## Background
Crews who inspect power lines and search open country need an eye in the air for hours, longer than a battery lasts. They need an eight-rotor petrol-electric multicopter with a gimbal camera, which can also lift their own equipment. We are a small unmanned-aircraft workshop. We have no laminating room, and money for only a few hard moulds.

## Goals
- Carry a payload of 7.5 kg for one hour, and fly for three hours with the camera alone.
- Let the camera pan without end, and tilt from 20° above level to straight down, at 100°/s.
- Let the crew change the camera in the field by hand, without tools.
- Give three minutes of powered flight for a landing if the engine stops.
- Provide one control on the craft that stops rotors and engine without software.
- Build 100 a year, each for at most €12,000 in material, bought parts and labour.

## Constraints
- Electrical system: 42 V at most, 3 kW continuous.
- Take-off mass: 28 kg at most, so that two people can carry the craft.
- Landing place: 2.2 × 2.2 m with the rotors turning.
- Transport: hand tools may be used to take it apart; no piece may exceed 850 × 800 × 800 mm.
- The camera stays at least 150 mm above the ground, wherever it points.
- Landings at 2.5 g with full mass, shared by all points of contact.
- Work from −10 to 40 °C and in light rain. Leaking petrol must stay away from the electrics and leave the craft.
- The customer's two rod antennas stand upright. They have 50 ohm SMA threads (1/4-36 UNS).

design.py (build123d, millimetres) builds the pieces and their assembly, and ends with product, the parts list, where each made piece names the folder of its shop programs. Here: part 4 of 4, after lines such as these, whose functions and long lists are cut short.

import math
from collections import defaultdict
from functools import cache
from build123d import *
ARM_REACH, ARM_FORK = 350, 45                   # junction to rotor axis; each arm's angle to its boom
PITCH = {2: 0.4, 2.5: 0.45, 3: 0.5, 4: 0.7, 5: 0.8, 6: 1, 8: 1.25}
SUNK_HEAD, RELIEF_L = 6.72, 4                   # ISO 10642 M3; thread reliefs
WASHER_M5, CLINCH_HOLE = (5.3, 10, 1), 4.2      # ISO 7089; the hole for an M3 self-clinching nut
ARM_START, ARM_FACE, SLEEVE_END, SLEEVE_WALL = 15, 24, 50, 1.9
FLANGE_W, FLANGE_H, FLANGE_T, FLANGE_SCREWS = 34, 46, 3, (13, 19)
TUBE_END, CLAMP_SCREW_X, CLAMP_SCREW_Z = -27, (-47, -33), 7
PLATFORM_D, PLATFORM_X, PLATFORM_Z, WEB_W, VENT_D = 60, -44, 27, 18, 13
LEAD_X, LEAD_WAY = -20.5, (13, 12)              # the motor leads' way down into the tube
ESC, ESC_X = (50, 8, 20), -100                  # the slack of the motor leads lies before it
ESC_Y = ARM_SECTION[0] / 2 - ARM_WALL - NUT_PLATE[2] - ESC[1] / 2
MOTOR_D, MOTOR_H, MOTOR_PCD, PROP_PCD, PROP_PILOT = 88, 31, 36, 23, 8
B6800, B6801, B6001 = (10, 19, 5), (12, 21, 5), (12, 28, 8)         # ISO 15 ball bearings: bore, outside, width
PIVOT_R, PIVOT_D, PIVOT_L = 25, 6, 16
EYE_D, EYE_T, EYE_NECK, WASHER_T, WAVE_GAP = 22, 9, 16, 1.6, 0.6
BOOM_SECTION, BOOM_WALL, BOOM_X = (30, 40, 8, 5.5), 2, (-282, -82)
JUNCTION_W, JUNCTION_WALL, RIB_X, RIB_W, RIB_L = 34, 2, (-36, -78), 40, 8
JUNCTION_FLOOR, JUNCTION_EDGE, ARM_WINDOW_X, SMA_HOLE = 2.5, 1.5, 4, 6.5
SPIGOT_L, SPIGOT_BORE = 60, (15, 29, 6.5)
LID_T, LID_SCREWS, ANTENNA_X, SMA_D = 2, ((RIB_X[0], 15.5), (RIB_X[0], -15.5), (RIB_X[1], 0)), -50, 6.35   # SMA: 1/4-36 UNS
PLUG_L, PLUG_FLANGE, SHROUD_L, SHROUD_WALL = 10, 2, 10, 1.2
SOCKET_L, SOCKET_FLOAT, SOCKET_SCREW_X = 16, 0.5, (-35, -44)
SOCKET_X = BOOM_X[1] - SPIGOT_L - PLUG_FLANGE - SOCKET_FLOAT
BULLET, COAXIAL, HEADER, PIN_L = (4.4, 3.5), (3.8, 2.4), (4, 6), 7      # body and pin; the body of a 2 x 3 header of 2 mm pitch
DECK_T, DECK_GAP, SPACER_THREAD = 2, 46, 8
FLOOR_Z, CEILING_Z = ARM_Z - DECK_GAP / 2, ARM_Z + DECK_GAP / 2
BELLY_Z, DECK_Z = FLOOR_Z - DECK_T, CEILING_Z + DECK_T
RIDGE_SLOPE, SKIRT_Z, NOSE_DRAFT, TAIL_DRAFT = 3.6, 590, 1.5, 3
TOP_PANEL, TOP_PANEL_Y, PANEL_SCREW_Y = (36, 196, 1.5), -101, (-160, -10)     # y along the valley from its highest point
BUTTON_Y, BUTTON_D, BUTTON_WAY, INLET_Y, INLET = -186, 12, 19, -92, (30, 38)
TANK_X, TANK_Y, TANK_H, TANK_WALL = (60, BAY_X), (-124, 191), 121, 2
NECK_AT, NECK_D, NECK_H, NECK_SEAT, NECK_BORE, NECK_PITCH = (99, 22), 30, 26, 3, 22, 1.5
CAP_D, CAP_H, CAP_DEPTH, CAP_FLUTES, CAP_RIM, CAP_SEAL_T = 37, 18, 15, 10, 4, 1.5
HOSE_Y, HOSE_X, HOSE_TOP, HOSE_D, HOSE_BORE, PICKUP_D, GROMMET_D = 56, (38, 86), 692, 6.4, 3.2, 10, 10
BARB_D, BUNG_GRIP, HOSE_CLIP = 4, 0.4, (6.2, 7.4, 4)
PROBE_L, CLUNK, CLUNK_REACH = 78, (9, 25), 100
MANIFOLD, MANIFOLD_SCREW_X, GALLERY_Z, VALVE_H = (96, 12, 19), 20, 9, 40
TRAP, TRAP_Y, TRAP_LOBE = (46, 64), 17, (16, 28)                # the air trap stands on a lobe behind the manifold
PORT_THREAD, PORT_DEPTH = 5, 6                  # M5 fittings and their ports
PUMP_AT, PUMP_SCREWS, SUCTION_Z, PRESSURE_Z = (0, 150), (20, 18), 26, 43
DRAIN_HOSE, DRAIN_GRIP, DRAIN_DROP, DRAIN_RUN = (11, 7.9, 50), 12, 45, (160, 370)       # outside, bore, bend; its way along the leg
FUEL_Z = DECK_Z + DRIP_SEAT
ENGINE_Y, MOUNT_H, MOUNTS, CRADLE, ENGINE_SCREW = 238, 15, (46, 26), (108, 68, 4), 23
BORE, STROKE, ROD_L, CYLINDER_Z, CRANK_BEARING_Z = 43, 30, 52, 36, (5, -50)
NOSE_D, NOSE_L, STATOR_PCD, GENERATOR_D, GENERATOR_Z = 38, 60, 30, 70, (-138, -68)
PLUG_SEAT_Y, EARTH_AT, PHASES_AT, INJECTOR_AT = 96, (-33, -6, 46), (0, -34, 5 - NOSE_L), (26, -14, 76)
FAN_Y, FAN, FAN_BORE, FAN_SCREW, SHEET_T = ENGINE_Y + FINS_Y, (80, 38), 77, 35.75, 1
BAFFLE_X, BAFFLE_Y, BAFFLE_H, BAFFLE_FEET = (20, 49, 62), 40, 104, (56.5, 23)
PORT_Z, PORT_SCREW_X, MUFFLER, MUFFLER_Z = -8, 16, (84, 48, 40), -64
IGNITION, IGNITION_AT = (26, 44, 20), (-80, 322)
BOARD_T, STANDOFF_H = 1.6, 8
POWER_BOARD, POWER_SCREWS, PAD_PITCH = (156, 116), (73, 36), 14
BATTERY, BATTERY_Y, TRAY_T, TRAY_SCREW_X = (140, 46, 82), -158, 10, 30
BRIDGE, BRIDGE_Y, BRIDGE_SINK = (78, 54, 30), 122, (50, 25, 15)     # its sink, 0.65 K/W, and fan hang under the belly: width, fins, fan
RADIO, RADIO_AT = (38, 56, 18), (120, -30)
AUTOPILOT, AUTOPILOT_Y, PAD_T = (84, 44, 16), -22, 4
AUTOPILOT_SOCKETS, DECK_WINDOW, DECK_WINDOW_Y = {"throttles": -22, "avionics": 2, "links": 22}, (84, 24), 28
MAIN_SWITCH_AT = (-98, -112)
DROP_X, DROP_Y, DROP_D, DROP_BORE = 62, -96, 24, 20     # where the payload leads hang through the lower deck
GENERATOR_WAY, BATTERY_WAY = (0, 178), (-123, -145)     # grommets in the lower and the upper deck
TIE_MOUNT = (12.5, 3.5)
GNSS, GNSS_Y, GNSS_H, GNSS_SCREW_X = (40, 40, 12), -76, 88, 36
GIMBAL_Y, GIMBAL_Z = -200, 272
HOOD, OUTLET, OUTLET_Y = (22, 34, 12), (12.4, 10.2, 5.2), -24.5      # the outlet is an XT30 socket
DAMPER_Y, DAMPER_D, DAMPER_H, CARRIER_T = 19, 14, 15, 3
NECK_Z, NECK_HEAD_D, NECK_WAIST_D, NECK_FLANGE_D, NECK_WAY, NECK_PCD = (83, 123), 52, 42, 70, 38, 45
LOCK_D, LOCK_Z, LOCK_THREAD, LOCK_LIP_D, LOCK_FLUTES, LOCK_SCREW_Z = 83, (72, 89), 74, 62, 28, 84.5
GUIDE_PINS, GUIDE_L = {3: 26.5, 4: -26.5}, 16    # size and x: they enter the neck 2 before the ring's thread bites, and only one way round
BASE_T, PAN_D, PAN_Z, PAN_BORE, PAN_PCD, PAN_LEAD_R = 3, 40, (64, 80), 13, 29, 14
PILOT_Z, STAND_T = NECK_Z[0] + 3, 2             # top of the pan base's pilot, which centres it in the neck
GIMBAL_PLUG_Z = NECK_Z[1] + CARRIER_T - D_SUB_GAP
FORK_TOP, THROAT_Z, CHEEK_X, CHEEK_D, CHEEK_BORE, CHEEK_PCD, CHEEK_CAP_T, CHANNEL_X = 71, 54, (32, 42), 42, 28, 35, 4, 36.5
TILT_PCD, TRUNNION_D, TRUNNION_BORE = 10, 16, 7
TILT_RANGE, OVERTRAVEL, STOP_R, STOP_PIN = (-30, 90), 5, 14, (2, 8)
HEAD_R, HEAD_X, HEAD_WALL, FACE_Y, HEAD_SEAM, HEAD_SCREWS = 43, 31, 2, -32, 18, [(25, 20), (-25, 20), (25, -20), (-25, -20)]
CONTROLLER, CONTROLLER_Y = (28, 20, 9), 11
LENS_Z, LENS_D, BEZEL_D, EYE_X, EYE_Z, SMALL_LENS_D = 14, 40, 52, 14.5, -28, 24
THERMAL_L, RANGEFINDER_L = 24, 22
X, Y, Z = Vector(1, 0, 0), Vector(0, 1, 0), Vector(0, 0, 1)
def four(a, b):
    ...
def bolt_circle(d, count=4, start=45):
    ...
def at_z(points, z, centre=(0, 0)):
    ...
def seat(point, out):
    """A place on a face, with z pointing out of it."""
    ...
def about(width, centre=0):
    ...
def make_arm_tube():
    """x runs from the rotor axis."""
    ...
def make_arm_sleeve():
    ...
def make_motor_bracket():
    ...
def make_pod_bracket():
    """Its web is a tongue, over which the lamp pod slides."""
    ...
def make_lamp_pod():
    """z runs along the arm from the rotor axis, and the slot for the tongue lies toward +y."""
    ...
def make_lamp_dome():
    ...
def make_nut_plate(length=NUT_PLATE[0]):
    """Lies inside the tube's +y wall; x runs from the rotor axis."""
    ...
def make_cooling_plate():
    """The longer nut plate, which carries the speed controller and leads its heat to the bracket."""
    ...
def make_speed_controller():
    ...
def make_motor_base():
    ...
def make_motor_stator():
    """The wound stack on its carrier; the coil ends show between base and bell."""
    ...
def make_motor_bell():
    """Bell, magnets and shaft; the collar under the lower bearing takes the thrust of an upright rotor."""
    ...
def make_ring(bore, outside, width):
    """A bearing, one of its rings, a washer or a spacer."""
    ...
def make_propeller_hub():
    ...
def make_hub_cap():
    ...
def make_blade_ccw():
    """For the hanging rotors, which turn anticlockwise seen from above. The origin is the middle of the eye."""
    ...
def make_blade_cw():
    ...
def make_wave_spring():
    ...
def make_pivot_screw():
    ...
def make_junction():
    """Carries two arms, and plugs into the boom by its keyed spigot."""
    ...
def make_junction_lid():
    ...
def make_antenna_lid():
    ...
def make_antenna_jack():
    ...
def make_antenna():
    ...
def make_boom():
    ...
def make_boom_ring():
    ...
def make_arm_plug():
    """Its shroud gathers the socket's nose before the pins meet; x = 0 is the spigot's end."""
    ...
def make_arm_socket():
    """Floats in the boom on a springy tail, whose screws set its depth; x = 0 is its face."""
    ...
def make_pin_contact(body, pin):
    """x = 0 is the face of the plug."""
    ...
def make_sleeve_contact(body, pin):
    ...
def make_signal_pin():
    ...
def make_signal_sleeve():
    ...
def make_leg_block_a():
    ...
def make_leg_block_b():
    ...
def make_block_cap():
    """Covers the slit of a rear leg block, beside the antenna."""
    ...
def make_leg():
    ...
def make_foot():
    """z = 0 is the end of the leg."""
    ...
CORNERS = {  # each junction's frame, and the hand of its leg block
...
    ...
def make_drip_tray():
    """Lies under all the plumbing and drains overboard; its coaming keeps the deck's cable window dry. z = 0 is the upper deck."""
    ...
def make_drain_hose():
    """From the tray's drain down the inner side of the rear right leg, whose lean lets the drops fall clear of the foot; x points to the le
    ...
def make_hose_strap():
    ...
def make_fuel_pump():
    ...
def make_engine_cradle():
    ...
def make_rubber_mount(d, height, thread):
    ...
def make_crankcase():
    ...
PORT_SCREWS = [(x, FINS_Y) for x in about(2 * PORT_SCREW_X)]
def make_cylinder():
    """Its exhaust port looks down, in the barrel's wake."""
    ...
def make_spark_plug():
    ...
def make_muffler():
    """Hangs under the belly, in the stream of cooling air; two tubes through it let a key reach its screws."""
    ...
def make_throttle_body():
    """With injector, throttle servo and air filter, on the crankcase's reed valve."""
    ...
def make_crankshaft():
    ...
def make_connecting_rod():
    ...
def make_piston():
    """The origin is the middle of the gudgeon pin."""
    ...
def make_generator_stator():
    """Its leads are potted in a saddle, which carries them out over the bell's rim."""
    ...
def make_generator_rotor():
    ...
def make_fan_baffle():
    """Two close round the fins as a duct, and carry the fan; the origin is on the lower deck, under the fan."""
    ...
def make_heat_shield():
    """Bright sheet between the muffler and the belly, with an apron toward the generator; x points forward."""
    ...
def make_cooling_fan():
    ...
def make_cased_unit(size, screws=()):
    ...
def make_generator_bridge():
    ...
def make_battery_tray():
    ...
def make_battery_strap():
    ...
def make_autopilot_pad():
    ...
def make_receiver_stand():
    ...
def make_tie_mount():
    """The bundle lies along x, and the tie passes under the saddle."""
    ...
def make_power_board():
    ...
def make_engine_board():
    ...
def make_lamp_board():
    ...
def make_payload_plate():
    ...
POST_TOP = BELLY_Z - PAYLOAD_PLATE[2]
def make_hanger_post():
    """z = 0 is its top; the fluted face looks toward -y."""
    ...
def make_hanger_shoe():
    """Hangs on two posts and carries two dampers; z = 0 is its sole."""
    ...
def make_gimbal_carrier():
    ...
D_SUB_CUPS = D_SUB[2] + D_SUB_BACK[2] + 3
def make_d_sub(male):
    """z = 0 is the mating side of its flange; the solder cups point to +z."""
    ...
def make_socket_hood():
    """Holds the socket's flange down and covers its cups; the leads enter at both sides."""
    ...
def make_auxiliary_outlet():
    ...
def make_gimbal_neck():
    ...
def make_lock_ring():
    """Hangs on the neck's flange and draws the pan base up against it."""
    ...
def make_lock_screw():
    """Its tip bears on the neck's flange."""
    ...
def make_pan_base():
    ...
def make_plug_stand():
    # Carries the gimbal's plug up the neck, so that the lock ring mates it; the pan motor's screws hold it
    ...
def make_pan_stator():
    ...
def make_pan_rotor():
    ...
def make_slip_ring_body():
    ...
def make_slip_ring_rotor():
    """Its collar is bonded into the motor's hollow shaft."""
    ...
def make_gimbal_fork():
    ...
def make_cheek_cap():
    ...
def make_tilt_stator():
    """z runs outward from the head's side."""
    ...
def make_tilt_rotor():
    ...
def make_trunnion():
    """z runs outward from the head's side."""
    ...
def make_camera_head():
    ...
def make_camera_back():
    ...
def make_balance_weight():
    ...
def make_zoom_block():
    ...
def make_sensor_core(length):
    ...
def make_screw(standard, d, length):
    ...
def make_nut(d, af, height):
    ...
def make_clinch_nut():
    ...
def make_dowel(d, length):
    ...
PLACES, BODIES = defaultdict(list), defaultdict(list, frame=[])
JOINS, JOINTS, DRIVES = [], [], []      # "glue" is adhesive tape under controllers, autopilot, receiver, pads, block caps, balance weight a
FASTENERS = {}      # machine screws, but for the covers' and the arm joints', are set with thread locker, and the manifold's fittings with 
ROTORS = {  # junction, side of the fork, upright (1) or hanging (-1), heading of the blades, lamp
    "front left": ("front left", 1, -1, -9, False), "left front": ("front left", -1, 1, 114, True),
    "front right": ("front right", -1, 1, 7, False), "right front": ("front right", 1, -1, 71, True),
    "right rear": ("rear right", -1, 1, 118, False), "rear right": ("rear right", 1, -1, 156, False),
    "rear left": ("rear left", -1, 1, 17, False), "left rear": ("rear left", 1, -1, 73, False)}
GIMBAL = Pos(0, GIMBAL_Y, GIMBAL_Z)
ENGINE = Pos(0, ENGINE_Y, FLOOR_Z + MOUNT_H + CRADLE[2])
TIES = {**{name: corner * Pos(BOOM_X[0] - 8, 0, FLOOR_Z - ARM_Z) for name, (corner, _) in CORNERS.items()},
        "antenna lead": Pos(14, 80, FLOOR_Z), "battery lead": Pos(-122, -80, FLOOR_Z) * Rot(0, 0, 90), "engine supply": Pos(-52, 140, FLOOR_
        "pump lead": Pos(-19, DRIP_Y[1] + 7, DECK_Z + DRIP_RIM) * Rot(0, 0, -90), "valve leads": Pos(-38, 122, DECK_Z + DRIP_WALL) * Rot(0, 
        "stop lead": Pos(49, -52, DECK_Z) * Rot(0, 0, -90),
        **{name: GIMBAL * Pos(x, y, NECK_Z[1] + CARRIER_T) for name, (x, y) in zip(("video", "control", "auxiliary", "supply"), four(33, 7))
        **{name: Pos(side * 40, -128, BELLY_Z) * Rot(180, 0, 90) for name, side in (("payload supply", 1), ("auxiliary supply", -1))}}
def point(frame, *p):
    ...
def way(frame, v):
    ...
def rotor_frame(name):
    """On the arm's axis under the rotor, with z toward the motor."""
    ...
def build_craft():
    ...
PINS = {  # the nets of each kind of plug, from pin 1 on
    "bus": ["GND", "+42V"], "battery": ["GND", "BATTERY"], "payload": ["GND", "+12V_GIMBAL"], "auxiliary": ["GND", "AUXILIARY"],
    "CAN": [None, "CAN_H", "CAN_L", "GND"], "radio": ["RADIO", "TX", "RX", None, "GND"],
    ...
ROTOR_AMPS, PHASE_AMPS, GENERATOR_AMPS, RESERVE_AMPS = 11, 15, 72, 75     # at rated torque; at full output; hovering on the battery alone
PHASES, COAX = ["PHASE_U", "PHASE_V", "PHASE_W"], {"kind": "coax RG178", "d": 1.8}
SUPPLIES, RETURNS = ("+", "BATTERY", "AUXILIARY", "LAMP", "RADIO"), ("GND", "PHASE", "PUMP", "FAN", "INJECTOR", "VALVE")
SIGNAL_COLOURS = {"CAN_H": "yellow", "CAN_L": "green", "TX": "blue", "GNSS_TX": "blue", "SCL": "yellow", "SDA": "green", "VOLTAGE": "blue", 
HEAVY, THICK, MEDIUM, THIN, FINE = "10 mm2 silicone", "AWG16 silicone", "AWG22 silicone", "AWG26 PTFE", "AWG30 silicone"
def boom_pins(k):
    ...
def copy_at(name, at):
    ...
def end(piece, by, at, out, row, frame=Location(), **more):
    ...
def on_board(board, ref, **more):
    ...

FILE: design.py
def tied(name, bundle):
    mount = TIES[name]
    return {"tie": copy_at("Tie mount", mount.position), "at": point(mount, 0, 0, TIE_MOUNT[1] + bundle / 2), "along": way(mount, X)}


def wire(net, a, b, size, amps=0.02):
    """Supplies are red and returns black; a signal has a colour of its own."""
    colour = "red" if net.startswith(SUPPLIES) else "black" if net.startswith(RETURNS) else SIGNAL_COLOURS.get(net, "white")
    return [net, a, b, f"{size} {colour}", amps if colour in ("red", "black") else 0.02]


def lead(name, after, a, b, run, nets, size=THIN, amps=0.1, cover=None, holds=None):
    """Pin-for-pin wires between two ends."""
    return {"name": name, "after": after, "ends": {"a": a, "b": b}, "holds": holds or {}, "runs": [{"via": ["a", *run, "b"], **({"cover": cover} if cover else {})}],
            "wires": [wire(net, f"a.{k}", f"b.{k}", size, amps) for k, net in enumerate(nets, 1) if net]}


def ready_made(name, after, a, b, run, kind, d, cover=None, holds=None):
    return {**lead(name, after, a, b, run, [], cover=cover, holds=holds), "cables": [{"kind": kind, "d": d, "from": "a", "to": "b"}]}

def phase_leads(name):
    """Long enough to plug in with the motor held off; the slack then coils in the tube."""
    frame, start = rotor_frame(name), ESC_X + ESC[0] / 2
    motor = end("Motor base", "MR30", (LEAD_X, 0, PLATFORM_Z), -Z, X, frame)
    controller = end("Speed controller", "lead", (start, ESC_Y, 0), X, Z, frame, pitch=3)
    coil = [point(frame, start + x, y, z) for x, y, z in ((14, 4, -11), (28, 4, -12), (37, 2, 0), (26, 0, 13), (14, -4, 2), (24, -4, -11), (42, -3, -4))]
    holder = copy_at("Pod bracket" if ROTORS[name][4] else "Motor bracket", frame.position)
    return lead(f"{name} phases", holder, controller, motor, [155, *coil], PHASES, THICK, PHASE_AMPS)


def arm_wires(k, plug, rotors, signals, lamp):
    """The ways through an arm plug: two supplies, two throttles with their returns, and the lamp."""
    ways = [wire(net, f"{plug}.{2 * n + pin}", f"{rotor}.{pin}", THICK, ROTOR_AMPS) for n, rotor in enumerate(rotors) for pin, net in enumerate(("GND", f"+42V_ROTOR{2 * k + n + 1}"), 1)]
    return ways + [wire(net, f"{plug}.{pin}", to, THIN, 0.1) for pin, (net, to) in enumerate(zip(boom_pins(k), signals + lamp), 5)]


def arm_loom(k, corner):
    frame, names = CORNERS[corner][0], [name for name in ROTORS if ROTORS[name][0] == corner]
    ends = {"plug": end("Arm plug", "solder", (BOOM_X[1] - SPIGOT_L + PLUG_L, 0, 0), X, Z, frame, pitch=2.4)}
    holds = {"fork": {"by": "glue", "on": copy_at("Junction", frame.position), "at": point(frame, RIB_X[0] - 20, 0, JUNCTION_FLOOR - FLANGE_H / 2 + 5.5), "along": way(frame, X), "after": ends["plug"]["on"]}}
    runs, cables, lamp = [["plug", 90, "fork"]], [], []
    for key, name in zip("ab", names):
        arm = rotor_frame(name)
        ends[key] = end("Speed controller", "lead", (ESC_X - ESC[0] / 2, ESC_Y, 0), -X, Z, arm, pitch=3)
        runs.append({"via": ["fork", 307, point(arm, ARM_START - ARM_REACH, 0, 0), key], "cover": "braid"})
        if ROTORS[name][4]:
            board, lamp = copy_at("Lamp board", arm.position), ["lamp.1", "lamp.2"]
            ends["lamp"] = {"board": board, "ref": "J1", "out": way(arm, -X), "after": copy_at("Lamp pod", arm.position)}
            runs.append(["fork", 450, point(arm, ARM_START - ARM_REACH, 0, -7), point(arm, ESC_X - ESC[0] / 2, -5, 0), point(arm, ESC_X + ESC[0] / 2, -4, -3), point(arm, TUBE_END, 0, -3), "lamp"])
    if "rear" in corner:
        ends["antenna"] = end("Antenna jack", "lead", (ANTENNA_X, 0, FLANGE_H / 2 - 9), -Z, Y, frame)
        runs.append(["plug", 105, "antenna"])
        cables.append({**COAX, "from": "plug", "to": "antenna"})
    return {"name": f"{corner} arms", "after": f"@{names[-1]} arm", "ends": ends, "holds": holds, "runs": runs, "cables": cables,
            "wires": arm_wires(k, "plug", "ab", ["a.3", "a.4", "b.3", "b.4"], lamp)}


def boom_loom(k, corner):
    """Soldered to its socket on the bench, and drawn into the boom with it."""
    frame, rear, later = CORNERS[corner][0], "rear" in corner, {"after": "Radio-1"}
    ends = {"socket": end("Arm socket", "solder", (SOCKET_X - SOCKET_L, 0, 0), -X, Z, frame, pitch=2.4),
            "a": on_board("Power", f"J{11 + 2 * k}", **later), "b": on_board("Power", f"J{12 + 2 * k}", **later), "signal": on_board("Power", f"J{21 + k}", **later)}
    holds, cables = {"tie": tied(corner, 8) | later}, []
    runs = [{"via": ["socket", 134, "tie"], "cover": "braid"}, ["tie", 62, "a"], ["tie", 52, "b"], ["tie", 88 if rear else 74, "signal"]]
    if rear:
        left = "left" in corner
        ends["radio"] = end("Radio", "SMA", (RADIO_AT[0] + (-9 if left else 9), RADIO_AT[1] + RADIO[1] / 2, FLOOR_Z + RADIO[2] / 2), Y, X, **later)
        cables.append({**COAX, "from": "socket", "to": "radio"})
        if left:
            holds["across"] = tied("antenna lead", COAX["d"]) | later
        runs.append(["tie", 114, "across", 150, [60, 72, 497], [105, 45, 485], "radio"] if left else ["tie", 135, [95, 80, 480], "radio"])
    pins = [f"signal.{pin}" for pin in range(1, 7)]
    return {"name": f"{corner} boom", "after": ends["socket"]["on"], "ends": ends, "holds": holds, "runs": runs, "cables": cables, "wires": arm_wires(k, "socket", "ab", pins[:4], [] if rear else pins[4:])}


def power_leads():
    front, back = about(BRIDGE[1], BRIDGE_Y)
    z = FLOOR_Z + 22
    return [
        lead("Generator phases", "Generator bridge-1", end("Generator stator", "lead", PHASES_AT, -Y, X, ENGINE, pitch=7), end("Generator bridge", "screw", (0, back, z), Y, X, pitch=9),
             [91, [*GENERATOR_WAY, 452], [*GENERATOR_WAY, 470]], PHASES, "AWG8 silicone", round(0.82 * GENERATOR_AMPS)),
        lead("Generator bus", "Generator bridge-1", end("Generator bridge", "screw", (0, front, z + 3), -Y, X, pitch=14), on_board("Power", "J1"), [61, [0, 51, 496], [0, 66, 500]], PINS["bus"], HEAVY, GENERATOR_AMPS),
        lead("Battery lead", "Radio-1", end("Battery", "bullet", (-BATTERY[0] / 2, BATTERY_Y, DECK_Z + 52), -X, Y, pitch=PAD_PITCH, mm2=10, amps=75, after="Battery strap-1"), on_board("Power", "J2"),
             [160, [*BATTERY_WAY, 530], [*BATTERY_WAY, 505], "tie", 135, [-112, -30, 490], [-80, -4, 500]], PINS["battery"], HEAVY, RESERVE_AMPS, holds={"tie": tied("battery lead", 11)})]


def fuel_leads():
    deck, pump, manifold = "@upper deck", Pos(*PUMP_AT, FUEL_Z), Pos(0, HOSE_Y, FUEL_Z)
    valve = lambda side: end("Fuel valve", "lead", (side * HOSE_X[0], 8, MANIFOLD[2] + 16), Y, X, manifold, pitch=2)
    loads = {"left": valve(-1), "right": valve(1), "pump": end("Fuel pump", "lead", (-13, 10, SUCTION_Z), -X, Y, pump, pitch=2)}
    return [
        {"name": "Pump lead", "after": deck, "ends": {"board": on_board("Engine", "J2"), **loads}, "holds": {"shelf": tied("pump lead", 5), "tray": tied("valve leads", 4)},
         "runs": [{"via": ["board", 100, [-52, 212, 525], "shelf"], "cover": "braid"}, ["shelf", 41, [-27, 166, 540], "pump"], ["shelf", 75, [-34, 155, 532], "tray", 75, "left"], ["tray", 125, [0, 106, 526], [34, 96, 540], "right"]],
         "wires": [wire(PINS["fuel"][2 * k + pin - 1], f"board.{2 * k + pin}", f"{load}.{pin}", MEDIUM, 0.7) for k, load in enumerate(loads) for pin in (1, 2)]},
        ready_made("Suction hose", deck, end("Air trap", "fitting", (0, TRAP_Y + TRAP[0] / 2 + 8, SUCTION_Z), Y, X, manifold), end("Fuel pump", "fitting", (0, -26, SUCTION_Z), -Y, X, pump), [20], "FKM fuel hose 6x3.5", 6),
        ready_made("Pressure hose", deck, end("Fuel pump", "fitting", (0, 13, PRESSURE_Z), Y, X, pump), end("Throttle body", "fitting", INJECTOR_AT, -Y, X, ENGINE), [70], "fire-sleeved FKM fuel hose 8x3.5", 8)]


def engine_leads():
    fan, (x, y), top = "Cooling fan-1", IGNITION_AT, FLOOR_Z + IGNITION[2]
    supply = lead("Engine supply", fan, on_board("Power", "J6"), on_board("Engine", "J1"), [135, [-50, 75, 504], "tie", 100, [-72, 185, 500]], PINS["engine"], "AWG20 PTFE", 2.5, holds={"tie": tied("engine supply", 4)})
    supply["ends"] |= {"c": on_board("Power", "J26"), "d": on_board("Engine", "J9")}
    supply["runs"] += [{"via": via, "cover": "twisted"} for via in (["c", 125, [-42, 80, 500], "tie"], ["tie", 115, [-72, 180, 490], [-105, 196, 497], "d"])]
    supply["wires"] += [wire(net, f"c.{k}", f"d.{k}", THIN) for k, net in enumerate(PINS["CAN"], 1) if net]
    return [
        supply,
        lead("Bridge control", fan, on_board("Engine", "J6"), end("Generator bridge", "JST GH 4", (-28, BRIDGE_Y + BRIDGE[1] / 2, FLOOR_Z + 22), Y, X), [120, [-75, 197, 505]], PINS["CAN"], cover="twisted"),
        lead("Throttle lead", fan, on_board("Engine", "J3"), end("Throttle body", "JST XH 6", (-40, 0, 77), -X, Y, ENGINE), [110], PINS["throttle"], MEDIUM, 0.5, "braid"),
        lead("Fan lead", fan, on_board("Engine", "J4"), end("Cooling fan", "lead", (0.5 - FAN[0] / 2, FAN_Y, FLOOR_Z + BAFFLE_H + 14), -X, Y, pitch=2), [145, [-75, 290, 560]], PINS["fan"], MEDIUM, 1.4, "braid"),
        lead("Ignition lead", fan, on_board("Engine", "J5"), end("Ignition module", "lead", (x - 6, y - 12, top), Z, X, pitch=2), [50], PINS["ignition"], MEDIUM, 0.5),
        lead("Earth strap", fan, on_board("Engine", "J8"), end("Button screw M4x6", "ring M4", EARTH_AT, -Z, -X, ENGINE), [85, [-58, 246, 500]], ["GND"], THICK, 0.5),
        lead("Head sensor", fan, on_board("Engine", "J7"), end("Cylinder", "lead", (-(BORE + 9) / 2, 34, CYLINDER_Z), -X, Z, ENGINE, pitch=1.2), [105], PINS["head"], amps=0.01, cover="twisted"),
        ready_made("Crank sensor", fan, end("Crankcase", "lead", (-(BORE + 7) / 2, 20, 50), -X, Y, ENGINE), end("Ignition module", "JST XH 3", (x + 6, y - 12, top), Z, Y), [115, [-66, 282, 536]], "3x0.14 screened cable", 3),
        # The spark returns by the plug's metal cap and the lead's screen
        ready_made("Spark lead", fan, end("Ignition module", "lead", (x, y + 14, top), Z, X), end("Spark plug", "spring", (-9, PLUG_SEAT_Y + 34, CYLINDER_Z), -X, Y, ENGINE), [110, [-68, 360, 520]], "silicone ignition cable with earthing braid", 5)]


def avionics_leads():
    deck, (front, back), z = "@upper deck", about(AUTOPILOT[1], AUTOPILOT_Y), DECK_Z + PAD_T + AUTOPILOT[2] / 2
    leads = [lead(f"Autopilot {name}", "Radio-1", on_board("Power", ref), end("Autopilot", f"JST GH {len(PINS[name])}", (AUTOPILOT_SOCKETS[name], back, z), Y, X, after=deck), [68], PINS[name], amps=amps, cover="braid")
             for name, ref, amps in (("throttles", "J8", 0.1), ("avionics", "J9", 0.6), ("links", "J10", 0.1))]
    for name, s in (("Right", 1), ("Left", -1)):
        sender = end("Fuel pickup", "lead", (s * (HOSE_X[1] - 7), HOSE_Y, DECK_Z + TANK_H + 2.5), -s * X, Y, pitch=1)
        gap = s * (TANK_X[0] - 1.5)
        leads.append(lead(f"{name} level sender", sender["on"], sender, end("Autopilot", "JST GH 3", (s * 34, back - 8, z + AUTOPILOT[2] / 2), Z, X, keyed="by its side"),
                          [150, [s * 64, HOSE_Y, 631], [gap, HOSE_Y - 4, 610], [gap, HOSE_Y - 14, SKIRT_Z - 6]], ["+5V", f"LEVEL_{name.upper()}", "GND"], "AWG28 PTFE", 0.02))
    pole = lambda switch, frame, side: end(switch, "JST GH 2", (side * 2.8, 0, -14), -Z, Y, frame, keyed="either pole serves")
    button, main = PANEL_PLACE * Pos(0, BUTTON_Y, TOP_PANEL[2]), seat((*MAIN_SWITCH_AT, BELLY_Z), -Z)
    return leads + [
        lead("Receiver lead", deck, end("Autopilot", "JST GH 6", (-12, front + 8, z + AUTOPILOT[2] / 2), Z, X), end("Satellite receiver", "JST GH 6", (0, GNSS_Y + GNSS[1] / 2, DECK_Z + GNSS_H + 6), Y, X), [85], PINS["receiver"], cover="braid"),
        {"name": "Arming lead", "after": deck, "ends": {"board": on_board("Power", "J25"), "a": pole("Arming button", button, 1), "b": pole("Arming button", button, -1)},
         "holds": {"tie": tied("stop lead", 2.2), "fork": {"at": [8, -112, 575], "along": [-0.3, 0, 1]}},
         "runs": [{"via": ["board", 125, [38, 22, 524], "tie", 140, [46, -98, 524], [14, -118, 530], "fork"], "cover": "twisted"}, ["fork", 37, "a"], ["fork", 37, "b"]],
         "wires": [wire(net, f"board.{k}", to, THIN) for k, (net, to) in enumerate(zip(PINS["stop"], ("a.1", "a.2", "b.1", "b.2")), 1)]},
        lead("Main switch lead", "Radio-1", on_board("Power", "J27"), pole("Main switch", main, -1), [120, [-72, -66, 502]], PINS["main switch"], cover="twisted"),
        lead("Battery switch lead", "Radio-1", pole("Main switch", main, 1), end("Battery", "JST GH 2", (-BATTERY[0] / 2, BATTERY_Y + 12, DECK_Z + 32), -X, Y, after="Battery strap-1"),
             [120, *([BATTERY_WAY[0] + 6, BATTERY_WAY[1] + 5, z] for z in (505, 524))], ["BATTERY_ON", "GND"], cover="twisted"),
        lead("Radio lead", "Radio-1", on_board("Power", "J7"), end("Radio", "JST GH 5", (RADIO_AT[0] - RADIO[0] / 2, RADIO_AT[1] + 14, FLOOR_Z + 12), -X, Y), [55], PINS["radio"], amps=0.5)]


def payload_leads():
    """They are soldered on the bench, and hang in two loops, so that the dampers stay free."""
    top, later = GIMBAL * Pos(0, 0, NECK_Z[1] + CARRIER_T), {"after": "Radio-1"}
    cups = lambda side, y: end("Payload socket", "solder", (side * 2.2, y, D_SUB_CUPS - 1), side * X, Y, top, pitch=1.8)
    drop = lambda side, aside=6: [[side * DROP_X, DROP_Y + aside, z] for z in (FLOOR_Z + 4, BELLY_Z - 6)]
    video = end("Radio", "JST GH 4", (RADIO_AT[0] - 10, RADIO_AT[1] - RADIO[1] / 2, FLOOR_Z + 12), -Y, X, **later)
    outlet = end("Auxiliary outlet", "solder", (-OUTLET[0] / 2, OUTLET_Y, OUTLET[2] / 2), -X, Y, top, pitch=5)
    signals = [ready_made("Video lead", "Payload socket-1", video, cups(1, 4), [], "2x0.08 data cable", 2.5),
               lead("Payload control", "Payload socket-1", on_board("Power", "J5", **later), cups(-1, 1), [], PINS["CAN"])]
    for harness, name, side, inside in zip(signals, ("video", "control"), (1, -1), ([102, [90, -92, 490]], [128, [-92, -70, 490]])):
        harness["holds"] = {"deck": {"at": [side * DROP_X, DROP_Y - 4, BELLY_Z - 14], "along": [0, -0.6, -0.8]}, "carrier": tied(name, 11)}
        harness["runs"] = [["a", *inside, *drop(side, -1), "deck"], {"via": ["deck", 124, [side * 60, -135, 436], [side * 58, -180, 418], "carrier"], "cover": "conduit 8"}, ["carrier", 32, "b"]]
    return signals + [
        lead("Payload supply", "Payload socket-1", on_board("Power", "J3", **later), cups(1, -4), [105, *drop(1), [46, -102, 446], "tie", 135, [48, -195, 440], [54, -208, 416], "carrier", 32],
             PINS["payload"], MEDIUM, 1.2, holds={"tie": tied("payload supply", 3.4), "carrier": tied("supply", 3.4)}),
        lead("Auxiliary supply", "Payload socket-1", on_board("Power", "J4", **later), outlet, [95, *drop(-1), [-46, -102, 446], "tie", 135, [-48, -195, 440], [-54, -208, 416], "carrier", 34],
             PINS["auxiliary"], "AWG18 silicone", 5, holds={"tie": tied("auxiliary supply", 4.6), "carrier": tied("auxiliary", 4.6)})]


def gimbal_leads():
    at = lambda *p: point(GIMBAL, *p)
    unit = lambda piece, by, place, out, row, **more: end(piece, by, place, out, row, GIMBAL, **more)
    cups = lambda x: unit("Gimbal plug", "solder", (x, 0, GIMBAL_PLUG_Z - D_SUB_CUPS), -Z, Y, pitch=1.8)
    nets = ["+12V_GIMBAL", "GND", "CAN_H", "CAN_L", "VIDEO_P", "VIDEO_N"]
    cores = lambda a, b, count, amps: [wire(net, f"{a}.{k}", f"{b}.{k}", FINE, amps) for k, net in enumerate(nets[:count], 1)]
    low, (front, back) = LENS_Z - 16 - CONTROLLER[2], about(CONTROLLER[1], CONTROLLER_Y)
    middle, floor, camera = low + CONTROLLER[2] / 2, THROAT_Z + 5, ["+5V", "GND", "DATA_P", "DATA_N"]
    return [
        lead("Slip ring lead", "Gimbal plug-1", cups(-1.4), unit("Slip ring body", "lead", (0, 0, PILOT_Z + 4), Z, Y, pitch=0.9), [28], nets, FINE, 0.7),
        lead("Pan lead", "Gimbal plug-1", cups(1.4), unit("Pan stator", "lead", (PAN_LEAD_R, 0, PAN_Z[1]), Z, Y, pitch=0.9), [40, at(PAN_LEAD_R - 1, 0, PILOT_Z + 6)], nets[:4], FINE, 0.5, "sleeve"),
        {"name": "Gimbal fork", "after": "Gimbal controller-1",
         "ends": {"ring": unit("Slip ring rotor", "lead", (0, 0, NECK_Z[0] - 15), -Z, Y, pitch=0.9),
                  "tilt": unit("Tilt stator", "solder", (CHANNEL_X + 1, 0, CHEEK_BORE / 2), Z, Y, pitch=1.2),
                  "head": unit("Gimbal controller", "JST SH 6", (-CONTROLLER[0] / 2, front + 4, middle), -X, Y, fitted_in_place=True)},
         "holds": {"cheek": {"by": "glue", "on": "Gimbal fork-1", "at": at(-CHANNEL_X, 0, 15), "along": [0, 0, -1]}},
         "runs": [["ring", 90, at(20, 0, floor), at(CHANNEL_X, 0, 48), "tilt"],
                  ["ring", 89, at(-20, 0, floor), at(-CHANNEL_X, 0, 48), "cheek", 44, at(-CHEEK_X[1], 0, 6), at(-CHANNEL_X, 0, 0), at(4 - HEAD_X, 0, 0), "head"]],
         "wires": cores("ring", "head", 6, 0.45) + cores("ring", "tilt", 4, 0.25)},
        lead("Zoom lead", "Gimbal controller-1", unit("Gimbal controller", "JST SH 4", (0, back, middle), Y, X), unit("Zoom block", "JST SH 4", (0, FACE_Y + 53, LENS_Z - 4), Y, X), [24], camera, FINE, 0.4),
        *(lead(f"{name} lead", "Gimbal controller-1", unit("Gimbal controller", "JST SH 4", (side * 9, back - 6, low), -Z, X, keyed="by its side"),
               unit(name, "JST SH 4", (side * EYE_X, FACE_Y - 1 + length, EYE_Z), Y, X), [34], camera, FINE)
          for name, side, length in (("Thermal core", -1, THERMAL_L), ("Rangefinder", 1, RANGEFINDER_L)))]


# Supply rails
#   +42V         generator bridge, 72 A (3.5 kW at the crank, 90% and 97%), with the fused battery floating on it for peaks and for landing:
#                eight rotors (fused 30 A each), converters, cooling fan 1.4 A (fused 3 A), auxiliary outlet (fused 5 A).
#                The most take-off mass is 25.5 kg, which payload, gimbal and fuel share: it hovers on 68 A in all, at 2850 rpm and 0.93 N m a rotor.
#                By the two-way sensor U1 the autopilot holds the battery's load to 150 A, and has the bridge hold its charge to 9 A and 41.5 V
#   +12V         converter U3, 5 A: gimbal and camera 1.2 A (fused 2 A), radio 0.5 A (fused 1 A), lamps 0.2 A (fused 0.5 A)
#   +5V          converter U4, 5 A: autopilot, satellite receiver and level senders 0.7 A
#   +12V_ENGINE  converter U5, 5 A: engine board, pump 0.7 A, tank valves 0.4 A, ignition 0.5 A, injector and throttle servo 0.8 A
# Drives and sensors
#   rotors       a 40 A controller in each arm, 11 A rated and 27 A peak, by boom and arm looms; throttles from the autopilot through gate U2; sensorless, no brake
#   crank        the generator bridge starts and rectifies, told by the engine board over CAN; crank sensor to the ignition module, and on as TACH
#   pan, tilt    drivers and encoders in the motors, on CAN through the payload leads, the coupling's D-sub and the slip ring
#   fuel         the engine board shuts the valve of a tank that reads empty; without supply both are shut
#   stop         the arming button needs no software: one pole shuts gate U2, which stops all eight rotors, the other converter U5, which stops the engine.
#                The battery stays on the bus. Closed, it only permits the start, which is given by radio from outside the rotors
#   main switch  under the belly: one pole switches the battery, the other stops converter U5 too
# The fuel hoses' "fitting" ends are barbs with ear clamps
def harnesses():
    return [*map(phase_leads, ROTORS), *(loom(k, corner) for loom in (arm_loom, boom_loom) for k, corner in enumerate(CORNERS)),
            *power_leads(), *engine_leads(), *fuel_leads(), *avionics_leads(), *payload_leads(), *gimbal_leads()]


# ================================================================ what the pieces are
def made(material, finish, *names):
    return {name: {"folder": name.lower().replace(" ", "_"), "material": material, "finish": finish} for name in names}


def bought(what, material, finish, grams, threads=(), **more):
    return {"bought": what, "material": material, "finish": finish, "grams": grams, **({"threads": list(threads)} if threads else {}), **more}


def threads(points, into, d, depth, male=False, pitch=None):
    return [{"male": male, "d": d, "pitch": pitch or PITCH[d], "from": list(p), "to": list(Vector(p) + into * depth)} for p in points]


def pieces():
    origin, black, alloy = [(0, 0, 0)], "#17181a anodised", "aluminium"
    motor = "outrunner brushless motor 8012, 36N42P, 150 rpm/V, 42 V 900 W, with two 6801 ball bearings"
    engine = "air-cooled two-stroke petrol engine 44 cc, fuel injected, 3.5 kW at 9000 rpm, with screened plug cap"
    generator = "brushless starter-generator motor 70 x 72, 42 V 3500 W, 3.75 N m"
    pan, tilt = (f"direct-drive gimbal servo motor {size}, 12 V, with bearings, magnetic encoder and CAN driver" for size in ("4016 hollow shaft 6 W", "2810 3 W"))
    slip = "capsule slip ring 12.4 mm, 6 ways, 2 A"
    listed = {
        **made("phenolic laminate", "#303134 plastic", "Arm tube", "Boom", "Leg", "Lower deck", "Upper deck", "Side panel"),
        **made("phenolic laminate", "#1d1e20 plastic", "Junction lid", "Antenna lid", "Gimbal carrier"),
        **made("aluminium 6061-T6", black, "Arm sleeve", "Motor bracket", "Pod bracket", "Lamp pod", "Junction", "Boom ring", "Leg block A", "Leg block B",
               "Deck spacer", "Hanger post", "Hanger shoe", "Gimbal neck", "Lock ring", "Pan base"),
        **made("aluminium 7075-T6", black, "Propeller hub", "Hub cap"),
        **made("aluminium 6061-T6", alloy, "Nut plate", "Cooling plate", "Fuel manifold", "Engine cradle", "Payload plate", "Cheek cap", "Trunnion"),
        **made("PA6-GF30", "#3a3b3f plastic", "Blade CW", "Blade CCW"),
        **made("PC-ABS", "#3b3c3e plastic", "Canopy", "Spine", "Tail cover", "Bulkhead"),
        **made("acetal (POM)", "#3b3c3e plastic", "Top panel"),
        **made("PA12", "#c4c6ca paint", "Gimbal fork", "Camera head", "Camera back"),
        **made("aluminium 5052-H32", alloy, "Fan baffle", "Heat shield"),
        **made("PA12", "black plastic", "Battery tray", "Receiver stand", "Drip tray", "Arm plug", "Arm socket", "Block cap", "Socket hood", "Plug stand",
               "Chin strip", "Canopy lug", "Tail lug", "Fan inlet", "Spine post", "Spine bridge", "Gutter"),
        **made("HDPE", "#dedfe0 plastic", "Right tank", "Left tank"),
        **made("acetal (POM)", "black plastic", "Tank cap"),
        **made("acrylic", "#8d8f9c plastic", "Lamp dome"),      # smoked and translucent
        **made("rubber EPDM", "black rubber", "Foot"),
        **made("rubber NBR", "black rubber", "Cap seal", "Tank pad"),
        **made("foam", "black rubber", "Autopilot pad"),
        **made("FR4", "green", "Power board", "Engine board", "Lamp board"),
        "Motor base": bought(motor, alloy, black, 42, threads(at_z(bolt_circle(MOTOR_PCD), 0), Z, 4, 8)),
        "Motor stator": bought(motor, "copper", "#d9ab16 paint", 125),
        "Motor bell": bought(motor, "steel", black, 88, threads(at_z(bolt_circle(PROP_PCD), MOTOR_H), -Z, 3, 10)),
        "Motor bearing": bought(motor, "steel", "steel", 6),
        "Speed controller": bought("sensorless brushless speed controller 60 V 40 A, cased, with leads", alloy, black, 24),
        "Pivot screw": bought("button-head shoulder screw 6 x 16, M4", "steel", "blackened steel", 5, threads([(0, 0, -PIVOT_L)], -Z, 4, 5, True)),
        "Friction washer": {"bought": "NYLON M6", "finish": "black plastic"},
        "Wave spring": bought("crest-to-crest wave spring for a 12 mm bore, free 4 mm, 70 N at 2 mm", "stainless spring steel 301", "stainless steel", 0.3, flexible=True),
        "Power pin": bought("gold bullet contact 3.5 mm, 40 A, male", "brass", "brass", 1.1),
        "Power sleeve": bought("gold bullet contact 3.5 mm, 40 A, female", "brass", "brass", 1),
        "Signal pin": bought("pin header 2 x 3, 2 mm pitch", "PBT", "black plastic", 0.4),
        "Signal sleeve": bought("socket strip 2 x 3, 2 mm pitch", "PBT", "black plastic", 0.5),
        "Coaxial pin": bought("slide-on coaxial contact MMCX, 50 ohm, male", "brass", "brass", 0.7),
        "Coaxial sleeve": bought("slide-on coaxial contact MMCX, 50 ohm, female", "brass", "brass", 0.8),
        "Antenna": bought("rod antenna 900 MHz / 2.4 GHz, SMA", "glass fibre", "black plastic", 32, threads(origin, Z, SMA_D, 6, pitch=0.706)),
        "Antenna jack": bought("SMA bulkhead jack with coaxial lead", "brass", "brass", 4, threads(origin, Z, SMA_D, 11, True, 0.706)),
        "Antenna nut": bought("SMA panel nut 1/4-36", "brass", "brass", 1, threads(origin, Z, SMA_D, 2.5, pitch=0.706)),
        "Crankcase": bought(engine, alloy, alloy, 330, threads(at_z(four(ENGINE_SCREW, ENGINE_SCREW), 0), Z, 5, 8) + threads([EARTH_AT], X, 4, 7) + threads(at_z(bolt_circle(STATOR_PCD), -NOSE_L), Z, 3, 8)),
        "Cylinder": bought(engine, alloy, alloy, 460, threads(at_z(PORT_SCREWS, PORT_Z), Z, 5, 8)),
        "Throttle body": bought(engine, alloy, black, 160),
        "Muffler": bought("flanged muffler for a 40 to 50 cc two-stroke", "stainless steel", "stainless steel", 135),
        "Spark plug": bought(engine, "steel", "black rubber", 30),
        "Crank bearing": bought(engine, "steel", "steel", 21),
        "Crankshaft": bought(engine, "steel", "steel", 251, threads([(0, 0, GENERATOR_Z[0] + 2)], Z, 8, 10.5, True)),
        "Connecting rod": bought(engine, "steel", "steel", 30),
        "Piston": bought(engine, alloy, alloy, 55),
        "Generator stator": bought(generator, "copper", "copper", 636),
        "Generator rotor": bought(generator, "steel", black, 432),
        "Rotor nut": {"bought": "ISO7040 M8"},
        "Engine mount": bought("silicone bobbin mount 16 x 15, 70 Shore, M4 both ends", "silicone", "black rubber", 9, threads(origin, Z, 4, 5) + threads([(0, 0, MOUNT_H)], -Z, 4, 5)),
        "Cooling fan": bought("splash-proof high-pressure fan 80 x 38, 42 V 58 W, 4 m3/min free, 1200 Pa shut", "PBT", "black plastic", 220),
        "Ignition module": bought("capacitor-discharge ignition module 12 V 6 W with enable input", alloy, alloy, 85, threads(at_z(IGNITION_SCREWS, 0), Z, 3, 6)),
        "Generator bridge": bought("three-phase starter and rectifier bridge 60 V 100 A, voltage-regulating, CAN, with heat sink and its own fan", alloy, alloy, 260, threads(at_z(BRIDGE_SCREWS, 0), Z, 3, 6)),
        "Battery": bought("lithium-polymer battery 10S 37 V 4.5 Ah 45C with 150 A fuse, protection, balancer, thermistor, remote switch and AS150 bullet sockets", "lithium polymer", "#27447a plastic", 1170),
        "Battery strap": bought("hook-and-loop strap 16 x 400", "fabric", "black fabric", 6),
        "Autopilot": bought("autopilot 5 V 3 W with inertial units and barometer", "ABS", "black plastic", 60),
        "Satellite receiver": bought("satellite receiver with compass and patch antenna, 5 V", "ABS", "black plastic", 32),
        "Radio": bought("command and video radio 900 MHz / 2.4 GHz, 12 V 6 W", alloy, alloy, 55, threads(at_z(RADIO_SCREWS, 0), Z, 3, 6)),
        **dict.fromkeys(("Arming button", "Main switch"), bought("sealed latching push button switch 12 mm, two poles, square bezel", "PA6", "black plastic", 8, threads(origin, -Z, BUTTON_D, 10, True, 0.75))),
        "Button nut": bought("panel nut M12 x 0.75", "brass", "steel", 2, threads(origin, Z, BUTTON_D, 2.5, pitch=0.75)),
        "Filler neck": bought("spin-weld filler neck M30 x 1.5", "HDPE", "#dedfe0 plastic", 7, threads([(0, 0, NECK_H - NECK_SEAT)], -Z, NECK_D, CAP_DEPTH + 1, True, NECK_PITCH)),
        "Tank strap": bought("webbing strap 16 mm with cam buckle", "fabric", "black fabric", 14),
        "Fuel pickup": bought("push-in fuel pickup with capacitive level sender and 1/8 inch barb", "rubber FKM", "black plastic", 16),     # only its bung is rubber
        "Clunk line": bought("felt clunk on limp fuel hose 5 x 3", "rubber FKM", "black rubber", 12),
        "Fuel hose": bought("yellow fuel hose 1/4 x 1/8 inch", "rubber FKM", "#e8c414 plastic", 6, tube=HOSE_D),
        "Drain hose": bought("fuel hose 11 x 8 mm", "rubber NBR", "black rubber", 27, tube=DRAIN_HOSE[0]),
        "Hose strap": bought("hook-and-loop strap 10 x 150", "fabric", "black fabric", 2),
        "Hose clip": bought("spring band hose clip 6 mm", "spring steel", "blackened steel", 0.5),
        "Vent valve": bought("snap-in duckbill tank vent with pressure relief", "rubber FKM", "black rubber", 0.2),
        "Grommet": bought("open rubber grommet 7 x 10", "rubber NBR", "black rubber", 1),
        "Deck grommet": bought("rubber grommet 20 x 24", "rubber EPDM", "black rubber", 2),
        "Tie mount": bought("self-adhesive cable tie mount 12.5 x 12.5", "PA6", "black plastic", 0.4),
        "Fuel valve": bought("normally closed solenoid fuel valve 12 V 2.4 W, M5 to 1/8 inch barb", "stainless steel", "stainless steel", 24, threads(origin, -Z, 5, PORT_THREAD, True)),
        "Air trap": bought("air-trap header tank 90 ml with 10 micron filter and bleed screw, M8 to 4 mm barb", alloy, alloy, 45, threads(origin, -Z, 8, PORT_DEPTH, True)),
        "Fuel pump": bought("injection fuel pump 12 V 8 W with 3 bar regulator", alloy, alloy, 105, threads([(s * PUMP_SCREWS[0], s * PUMP_SCREWS[1], 0) for s in (1, -1)], Z, 3, 5)),
        "Gimbal damper": bought("silicone bobbin damper 14 x 15, M3 both ends", "silicone", "black rubber", 5, threads(origin, Z, 3, 4) + threads([(0, 0, DAMPER_H)], -Z, 3, 4)),
        "Payload socket": bought("D-sub 9 socket with solder cups", "steel", "steel", 6),
        "Gimbal plug": bought("D-sub 9 plug with solder cups", "steel", "steel", 6),
        "Auxiliary outlet": bought("XT30 socket", "PA6", "black plastic", 1),
        "Balance weight": bought("self-adhesive steel balance weight 25 g", "steel", "zinc steel", 25),
        **{f"Guide pin {d}": {"bought": f"ISO2338 {d}x{GUIDE_L}"} for d in GUIDE_PINS},
        "Lock screw": bought("thumb screw M3 x 7.5", alloy, "#8c1d14 paint", 1, threads(origin, Z, 3, 7.5, True)),
        "Dowel": {"bought": "ISO2338 2x8"},
        "Pan stator": bought(pan, "steel", black, 45, threads(at_z(bolt_circle(PAN_PCD), PAN_Z[1]), -Z, 2.5, 6)),
        "Pan rotor": bought(pan, "steel", black, 28, threads(at_z(bolt_circle(PAN_PCD), PAN_Z[0]), Z, 2.5, 6)),
        "Slip ring body": bought(slip, "PBT", "black plastic", 6),
        "Slip ring rotor": bought(slip, "PBT", "brass", 2),
        "Tilt stator": bought(tilt, "steel", black, 20),
        "Tilt rotor": bought(tilt, "steel", black, 12, threads(at_z(bolt_circle(TILT_PCD, 3, -90), 0), Z, 2, 3.8)),
        "Tilt bearing outer": {"bought": "BEARING 6800"},
        "Tilt bearing inner": {"bought": "BEARING 6800"},
        "Zoom block": bought("10 x zoom camera block 5 V 2 W", "ABS", "#0c0c0e plastic", 70),
        "Thermal core": bought("thermal camera core with lens, 5 V 0.5 W", alloy, "#0c0c0e plastic", 18),
        "Rangefinder": bought("laser rangefinder module 5 V 0.5 W", alloy, "#0c0c0e plastic", 14),
        "Gimbal controller": bought("gimbal controller and video encoder with inertial unit, 12 V 2 W", alloy, alloy, 10),
        "Standoff": bought("hexagon standoff M3 x 8, tapped through", alloy, alloy, 0.5, threads(origin, Z, 3, STANDOFF_H)),
        "Anchor nut": bought("bonded anchor nut M3", "stainless steel", "stainless steel", 1, threads(origin, Z, 3, 4.5)),
        "Washer": {"bought": "ISO7089 M5"},
        "Clinch nut": {"bought": "CLINCH M3"},
        "Lock nut": {"bought": "ISO10511 M4"},
        **FASTENERS}
    listed["Tank cap"]["threads"] = threads(origin, Z, NECK_D, CAP_DEPTH - RELIEF_L, pitch=NECK_PITCH)
    listed["Pan base"]["threads"] = threads([(0, 0, NECK_Z[0])], -Z, LOCK_THREAD, NECK_Z[0] - LOCK_Z[0], True, 1)
    listed["Lock ring"]["threads"] = threads([(0, 0, LOCK_Z[0])], Z, LOCK_THREAD, 10, pitch=1)
    return listed


def show():
    moves = [(0.25, 0, 0, 1), (1.5, -70, 35, 1.5), (3.5, 90, 90, 1.5), (5.5, 180, -25, 1.5), (7, 0, 0, 1.5)]
    return [{"move": {**{name: 360 * turns for name in ROTORS}, "crank": 1080 * turns, "pan": pan, "tilt": tilt}, "seconds": seconds, "steady": True} for turns, pan, tilt, seconds in moves]


def copies(name, piece):
    return [place * piece for place in PLACES[name]]


if __name__ == "__main__":
    order = build_craft()
    assembly = Compound(children=[
        *copies("Lower deck", make_lower_deck()),  # Lower deck
        *copies("Tie mount", make_tie_mount()),  # Tie mount
        *copies("Deck grommet", make_grommet(DROP_BORE, DROP_D, DECK_T)),  # Deck grommet
        *copies("Boom", make_boom()),  # Boom
        *copies("Boom ring", make_boom_ring()),  # Boom ring
        *copies("Leg block B", make_leg_block_b()),  # Leg block B
        *copies("Arm socket", make_arm_socket()),  # Arm socket
        *copies("Power sleeve", make_sleeve_contact(*BULLET)),  # Power sleeve
        *copies("Signal sleeve", make_signal_sleeve()),  # Signal sleeve
        *copies("Coaxial sleeve", make_sleeve_contact(*COAXIAL)),  # Coaxial sleeve
        *copies("Block cap", make_block_cap()),  # Block cap
        *copies("Leg block A", make_leg_block_a()),  # Leg block A
        *copies("Deck spacer", make_deck_spacer()),  # Deck spacer
        *copies("Payload plate", make_payload_plate()),  # Payload plate
        *copies("Hanger post", make_hanger_post()),  # Hanger post
        *copies("Lock nut", make_nut(4, 7, 5)),  # Lock nut
        *copies("Standoff", make_nut(3, 5.5, STANDOFF_H)),  # Standoff
        *copies("Power board", make_power_board()),  # Power board
        *copies("Engine board", make_engine_board()),  # Engine board
        *copies("Generator bridge", make_generator_bridge()),  # Generator bridge
        *copies("Radio", make_cased_unit(RADIO, RADIO_SCREWS)),  # Radio
        *copies("Ignition module", make_cased_unit(IGNITION, IGNITION_SCREWS)),  # Ignition module
        *copies("Crankcase", make_crankcase()),  # Crankcase
        *copies("Cylinder", make_cylinder()),  # Cylinder
        *copies("Throttle body", make_throttle_body()),  # Throttle body
        *copies("Muffler", make_muffler()),  # Muffler
        *copies("Spark plug", make_spark_plug()),  # Spark plug
        *copies("Crank bearing", make_ring(*B6001)),  # Crank bearing
        *copies("Crankshaft", make_crankshaft()),  # Crankshaft
        *copies("Connecting rod", make_connecting_rod()),  # Connecting rod
        *copies("Piston", make_piston()),  # Piston
        *copies("Engine cradle", make_engine_cradle()),  # Engine cradle
        *copies("Generator stator", make_generator_stator()),  # Generator stator
        *copies("Engine mount", make_rubber_mount(16, MOUNT_H, 4)),  # Engine mount
        *copies("Heat shield", make_heat_shield()),  # Heat shield
        *copies("Washer", make_ring(*WASHER_M5)),  # Washer
        *copies("Generator rotor", make_generator_rotor()),  # Generator rotor
        *copies("Rotor nut", make_nut(8, 13, 9.2)),  # Rotor nut
        *copies("Fan baffle", make_fan_baffle()),  # Fan baffle
        *copies("Clinch nut", make_clinch_nut()),  # Clinch nut
        *copies("Cooling fan", make_cooling_fan()),  # Cooling fan
        *copies("Side panel", make_side_panel()),  # Side panel
        *copies("Upper deck", make_upper_deck()),  # Upper deck
        *copies("Battery tray", make_battery_tray()),  # Battery tray
        *copies("Receiver stand", make_receiver_stand()),  # Receiver stand
        *copies("Satellite receiver", make_cased_unit(GNSS)),  # Satellite receiver

        *copies("Autopilot pad", make_autopilot_pad()),  # Autopilot pad
        *copies("Autopilot", make_cased_unit(AUTOPILOT)),  # Autopilot
        *copies("Fuel manifold", make_fuel_manifold()),  # Fuel manifold
        *copies("Air trap", make_air_trap()),  # Air trap
        *copies("Drip tray", make_drip_tray()),  # Drip tray
        *copies("Fuel valve", make_fuel_valve()),  # Fuel valve
        *copies("Clunk line", make_clunk_line()),  # Clunk line
        *copies("Fuel pump", make_fuel_pump()),  # Fuel pump
        *copies("Battery", make_cased_unit(BATTERY)),  # Battery
        *copies("Battery strap", make_battery_strap()),  # Battery strap
        *copies("Tank pad", make_tank_pad()),  # Tank pad
        *copies("Right tank", make_right_tank()),  # Right tank
        *copies("Tank strap", make_tank_strap()),  # Tank strap
        *copies("Fuel pickup", make_fuel_pickup()),  # Fuel pickup
        *copies("Filler neck", make_filler_neck()),  # Filler neck
        *copies("Cap seal", make_cap_seal()),  # Cap seal
        *copies("Tank cap", make_tank_cap()),  # Tank cap
        *copies("Vent valve", make_vent_valve()),  # Vent valve
        *copies("Left tank", make_left_tank()),  # Left tank
        *copies("Tail cover", make_tail_cover()),  # Tail cover
        *copies("Anchor nut", make_anchor_nut()),  # Anchor nut
        *copies("Canopy", make_canopy()),  # Canopy
        *copies("Spine", make_spine()),  # Spine
        *copies("Bulkhead", make_bulkhead()),  # Bulkhead
        *copies("Chin strip", make_chin_strip()),  # Chin strip
        *copies("Canopy lug", make_canopy_lug()),  # Canopy lug
        *copies("Tail lug", make_tail_lug()),  # Tail lug
        *copies("Fan inlet", make_fan_inlet()),  # Fan inlet
        *copies("Spine post", make_spine_post()),  # Spine post
        *copies("Spine bridge", make_spine_bridge()),  # Spine bridge
        *copies("Gutter", make_gutter()),  # Gutter
        *copies("Main switch", make_arming_button()),  # Main switch
        *copies("Top panel", make_top_panel()),  # Top panel
        *copies("Arming button", make_arming_button()),  # Arming button
        *copies("Button nut", make_nut(BUTTON_D, 15, 2.5)),  # Button nut
        *copies("Grommet", make_hose_grommet()),  # Grommet
        *copies("Fuel hose", make_fuel_hose()),  # Fuel hose
        *copies("Hose clip", make_ring(*HOSE_CLIP)),  # Hose clip
        *copies("Drain hose", make_drain_hose()),  # Drain hose
        *copies("Hose strap", make_hose_strap()),  # Hose strap
        *copies("Leg", make_leg()),  # Leg
        *copies("Foot", make_foot()),  # Foot
        *copies("Gimbal carrier", make_gimbal_carrier()),  # Gimbal carrier
        *copies("Payload socket", make_d_sub(male=False)),  # Payload socket
        *copies("Socket hood", make_socket_hood()),  # Socket hood
        *copies("Auxiliary outlet", make_auxiliary_outlet()),  # Auxiliary outlet
        *copies("Gimbal neck", make_gimbal_neck()),  # Gimbal neck
        *copies("Pan base", make_pan_base()),  # Pan base
        *copies("Dowel", make_dowel(*STOP_PIN)),  # Dowel
        *copies("Guide pin 3", make_dowel(3, GUIDE_L)),  # Guide pin 3
        *copies("Guide pin 4", make_dowel(4, GUIDE_L)),  # Guide pin 4
        *copies("Plug stand", make_plug_stand()),  # Plug stand
        *copies("Gimbal plug", make_d_sub(male=True)),  # Gimbal plug
        *copies("Balance weight", make_balance_weight()),  # Balance weight
        *copies("Pan stator", make_pan_stator()),  # Pan stator
        *copies("Pan rotor", make_pan_rotor()),  # Pan rotor
        *copies("Slip ring body", make_slip_ring_body()),  # Slip ring body
        *copies("Slip ring rotor", make_slip_ring_rotor()),  # Slip ring rotor
        *copies("Gimbal fork", make_gimbal_fork()),  # Gimbal fork
        *copies("Camera head", make_camera_head()),  # Camera head
        *copies("Tilt stator", make_tilt_stator()),  # Tilt stator
        *copies("Tilt rotor", make_tilt_rotor()),  # Tilt rotor
        *copies("Trunnion", make_trunnion()),  # Trunnion
        *copies("Tilt bearing outer", make_ring(12.9, *B6800[1:])),  # Tilt bearing outer
        *copies("Tilt bearing inner", make_ring(B6800[0], 12.9, B6800[2])),  # Tilt bearing inner
        *copies("Thermal core", make_sensor_core(THERMAL_L)),  # Thermal core
        *copies("Rangefinder", make_sensor_core(RANGEFINDER_L)),  # Rangefinder
        *copies("Zoom block", make_zoom_block()),  # Zoom block
        *copies("Gimbal controller", make_cased_unit(CONTROLLER)),  # Gimbal controller
        *copies("Camera back", make_camera_back()),  # Camera back
        *copies("Cheek cap", make_cheek_cap()),  # Cheek cap
        *copies("Lock ring", make_lock_ring()),  # Lock ring
        *copies("Lock screw", make_lock_screw()),  # Lock screw
        *copies("Gimbal damper", make_rubber_mount(DAMPER_D, DAMPER_H, 3)),  # Gimbal damper
        *copies("Hanger shoe", make_hanger_shoe()),  # Hanger shoe
        *copies("Junction", make_junction()),  # Junction
        *copies("Arm tube", make_arm_tube()),  # Arm tube
        *copies("Arm sleeve", make_arm_sleeve()),  # Arm sleeve
        *copies("Nut plate", make_nut_plate()),  # Nut plate
        *copies("Cooling plate", make_cooling_plate()),  # Cooling plate
        *copies("Speed controller", make_speed_controller()),  # Speed controller
        *copies("Motor bracket", make_motor_bracket()),  # Motor bracket
        *copies("Motor base", make_motor_base()),  # Motor base
        *copies("Motor stator", make_motor_stator()),  # Motor stator
        *copies("Motor bell", make_motor_bell()),  # Motor bell
        *copies("Motor bearing", make_ring(*B6801)),  # Motor bearing
        *copies("Propeller hub", make_propeller_hub()),  # Propeller hub
        *copies("Friction washer", make_ring(6.4, 12, WASHER_T)),  # Friction washer
        *copies("Blade CCW", make_blade_ccw()),  # Blade CCW
        *copies("Wave spring", make_wave_spring()),  # Wave spring
        *copies("Hub cap", make_hub_cap()),  # Hub cap
        *copies("Pivot screw", make_pivot_screw()),  # Pivot screw
        *copies("Pod bracket", make_pod_bracket()),  # Pod bracket
        *copies("Lamp pod", make_lamp_pod()),  # Lamp pod
        *copies("Lamp board", make_lamp_board()),  # Lamp board
        *copies("Lamp dome", make_lamp_dome()),  # Lamp dome
        *copies("Blade CW", make_blade_cw()),  # Blade CW
        *copies("Arm plug", make_arm_plug()),  # Arm plug
        *copies("Power pin", make_pin_contact(*BULLET)),  # Power pin
        *copies("Signal pin", make_signal_pin()),  # Signal pin
        *copies("Coaxial pin", make_pin_contact(*COAXIAL)),  # Coaxial pin
        *copies("Junction lid", make_junction_lid()),  # Junction lid
        *copies("Antenna lid", make_antenna_lid()),  # Antenna lid
        *copies("Antenna jack", make_antenna_jack()),  # Antenna jack
        *copies("Antenna nut", make_nut(SMA_D, 11, 2.5)),  # Antenna nut
        *copies("Antenna", make_antenna()),  # Antenna
        *copies("Button screw M3x5", make_screw("ISO7380", 3, 5)),  # Button screw M3x5
        *copies("Button screw M3x6", make_screw("ISO7380", 3, 6)),  # Button screw M3x6
        *copies("Button screw M3x8", make_screw("ISO7380", 3, 8)),  # Button screw M3x8
        *copies("Button screw M3x10", make_screw("ISO7380", 3, 10)),  # Button screw M3x10
        *copies("Button screw M4x6", make_screw("ISO7380", 4, 6)),  # Button screw M4x6
        *copies("Button screw M4x8", make_screw("ISO7380", 4, 8)),  # Button screw M4x8
        *copies("Button screw M5x8", make_screw("ISO7380", 5, 8)),  # Button screw M5x8
        *copies("Button screw M5x10", make_screw("ISO7380", 5, 10)),  # Button screw M5x10
        *copies("Cap screw M2.5x8", make_screw("ISO4762", 2.5, 8)),  # Cap screw M2.5x8
        *copies("Cap screw M2.5x12", make_screw("ISO4762", 2.5, 12)),  # Cap screw M2.5x12
        *copies("Cap screw M2x5", make_screw("ISO4762", 2, 5)),  # Cap screw M2x5
        *copies("Cap screw M2x6", make_screw("ISO4762", 2, 6)),  # Cap screw M2x6
        *copies("Cap screw M3x12", make_screw("ISO4762", 3, 12)),  # Cap screw M3x12
        *copies("Cap screw M3x8", make_screw("ISO4762", 3, 8)),  # Cap screw M3x8
        *copies("Cap screw M4x12", make_screw("ISO4762", 4, 12)),  # Cap screw M4x12
        *copies("Cap screw M4x14", make_screw("ISO4762", 4, 14)),  # Cap screw M4x14
        *copies("Cap screw M5x10", make_screw("ISO4762", 5, 10)),  # Cap screw M5x10
        *copies("Cap screw M5x12", make_screw("ISO4762", 5, 12)),  # Cap screw M5x12
        *copies("Cap screw M5x16", make_screw("ISO4762", 5, 16)),  # Cap screw M5x16
        *copies("Plug screw M4x5", make_screw("ISO4026", 4, 5)),  # Plug screw M4x5
        *copies("Plug screw M5x5", make_screw("ISO4026", 5, 5)),  # Plug screw M5x5
        *copies("Sunk screw M2x5", make_screw("ISO10642", 2, 5)),  # Sunk screw M2x5
        *copies("Sunk screw M3x30", make_screw("ISO10642", 3, 30)),  # Sunk screw M3x30
        *copies("Sunk screw M3x8", make_screw("ISO10642", 3, 8)),  # Sunk screw M3x8
        *copies("Tapping screw 2.2x6.5", make_screw("TAPPING", 2.2, 6.5)),  # Tapping screw 2.2x6.5
        *copies("Tapping screw 2.2x9.5", make_screw("TAPPING", 2.2, 9.5)),  # Tapping screw 2.2x9.5
        *copies("Tapping screw 2.9x9.5", make_screw("TAPPING", 2.9, 9.5)),  # Tapping screw 2.9x9.5
    ])
    product = {
        "name": "Eight-rotor petrol-electric multicopter with gimbal camera",
        "yearly": 100,
        "pieces": pieces(),
        "bodies": dict(BODIES),
        "joins": JOINS,
        "joints": JOINTS,
        "loops": [{"between": ["rod", "piston"], "at": point(ENGINE, 0, STROKE / 2 + ROD_L, CYLINDER_Z), "axis": [0, 0, 1]}],
        "drives": DRIVES,
        "tools": [{"on": "Payload plate-1", "at": [0, GIMBAL_Y, POST_TOP], "payload_kg": 7.5}],
        "carries": [{"on": ["Payload plate-1"], "newtons": 74}],
        "balances": True,
        "harnesses": harnesses(),
        "order": order,
        "show": show(),
        "spec": {"grams": 17500, "volts": 42, "watts": 3000,
                 "hot": {"Muffler-1": 350, "Cylinder-1": 220, "Crankcase-1": 110, "Throttle body-1": 70},
                 "loads": [{"on": "Motor bracket-1", "newtons": 70, "way": [0, 0, 1]}, {"on": "Leg-1", "newtons": 175, "way": [0, 0, 1], "at": point(PLACES["Foot"][0], 0, 0, 0)}],
                 "flows": [{"of": "petrol", "bar": 0, "in": [x, HOSE_Y, DECK_Z + TANK_H - PROBE_L], "out": [0, HOSE_Y + TRAP_Y + TRAP[0] / 2 + 5, FUEL_Z + SUCTION_Z], "bore": 1.5} for x in about(2 * HOSE_X[1])]},
    }
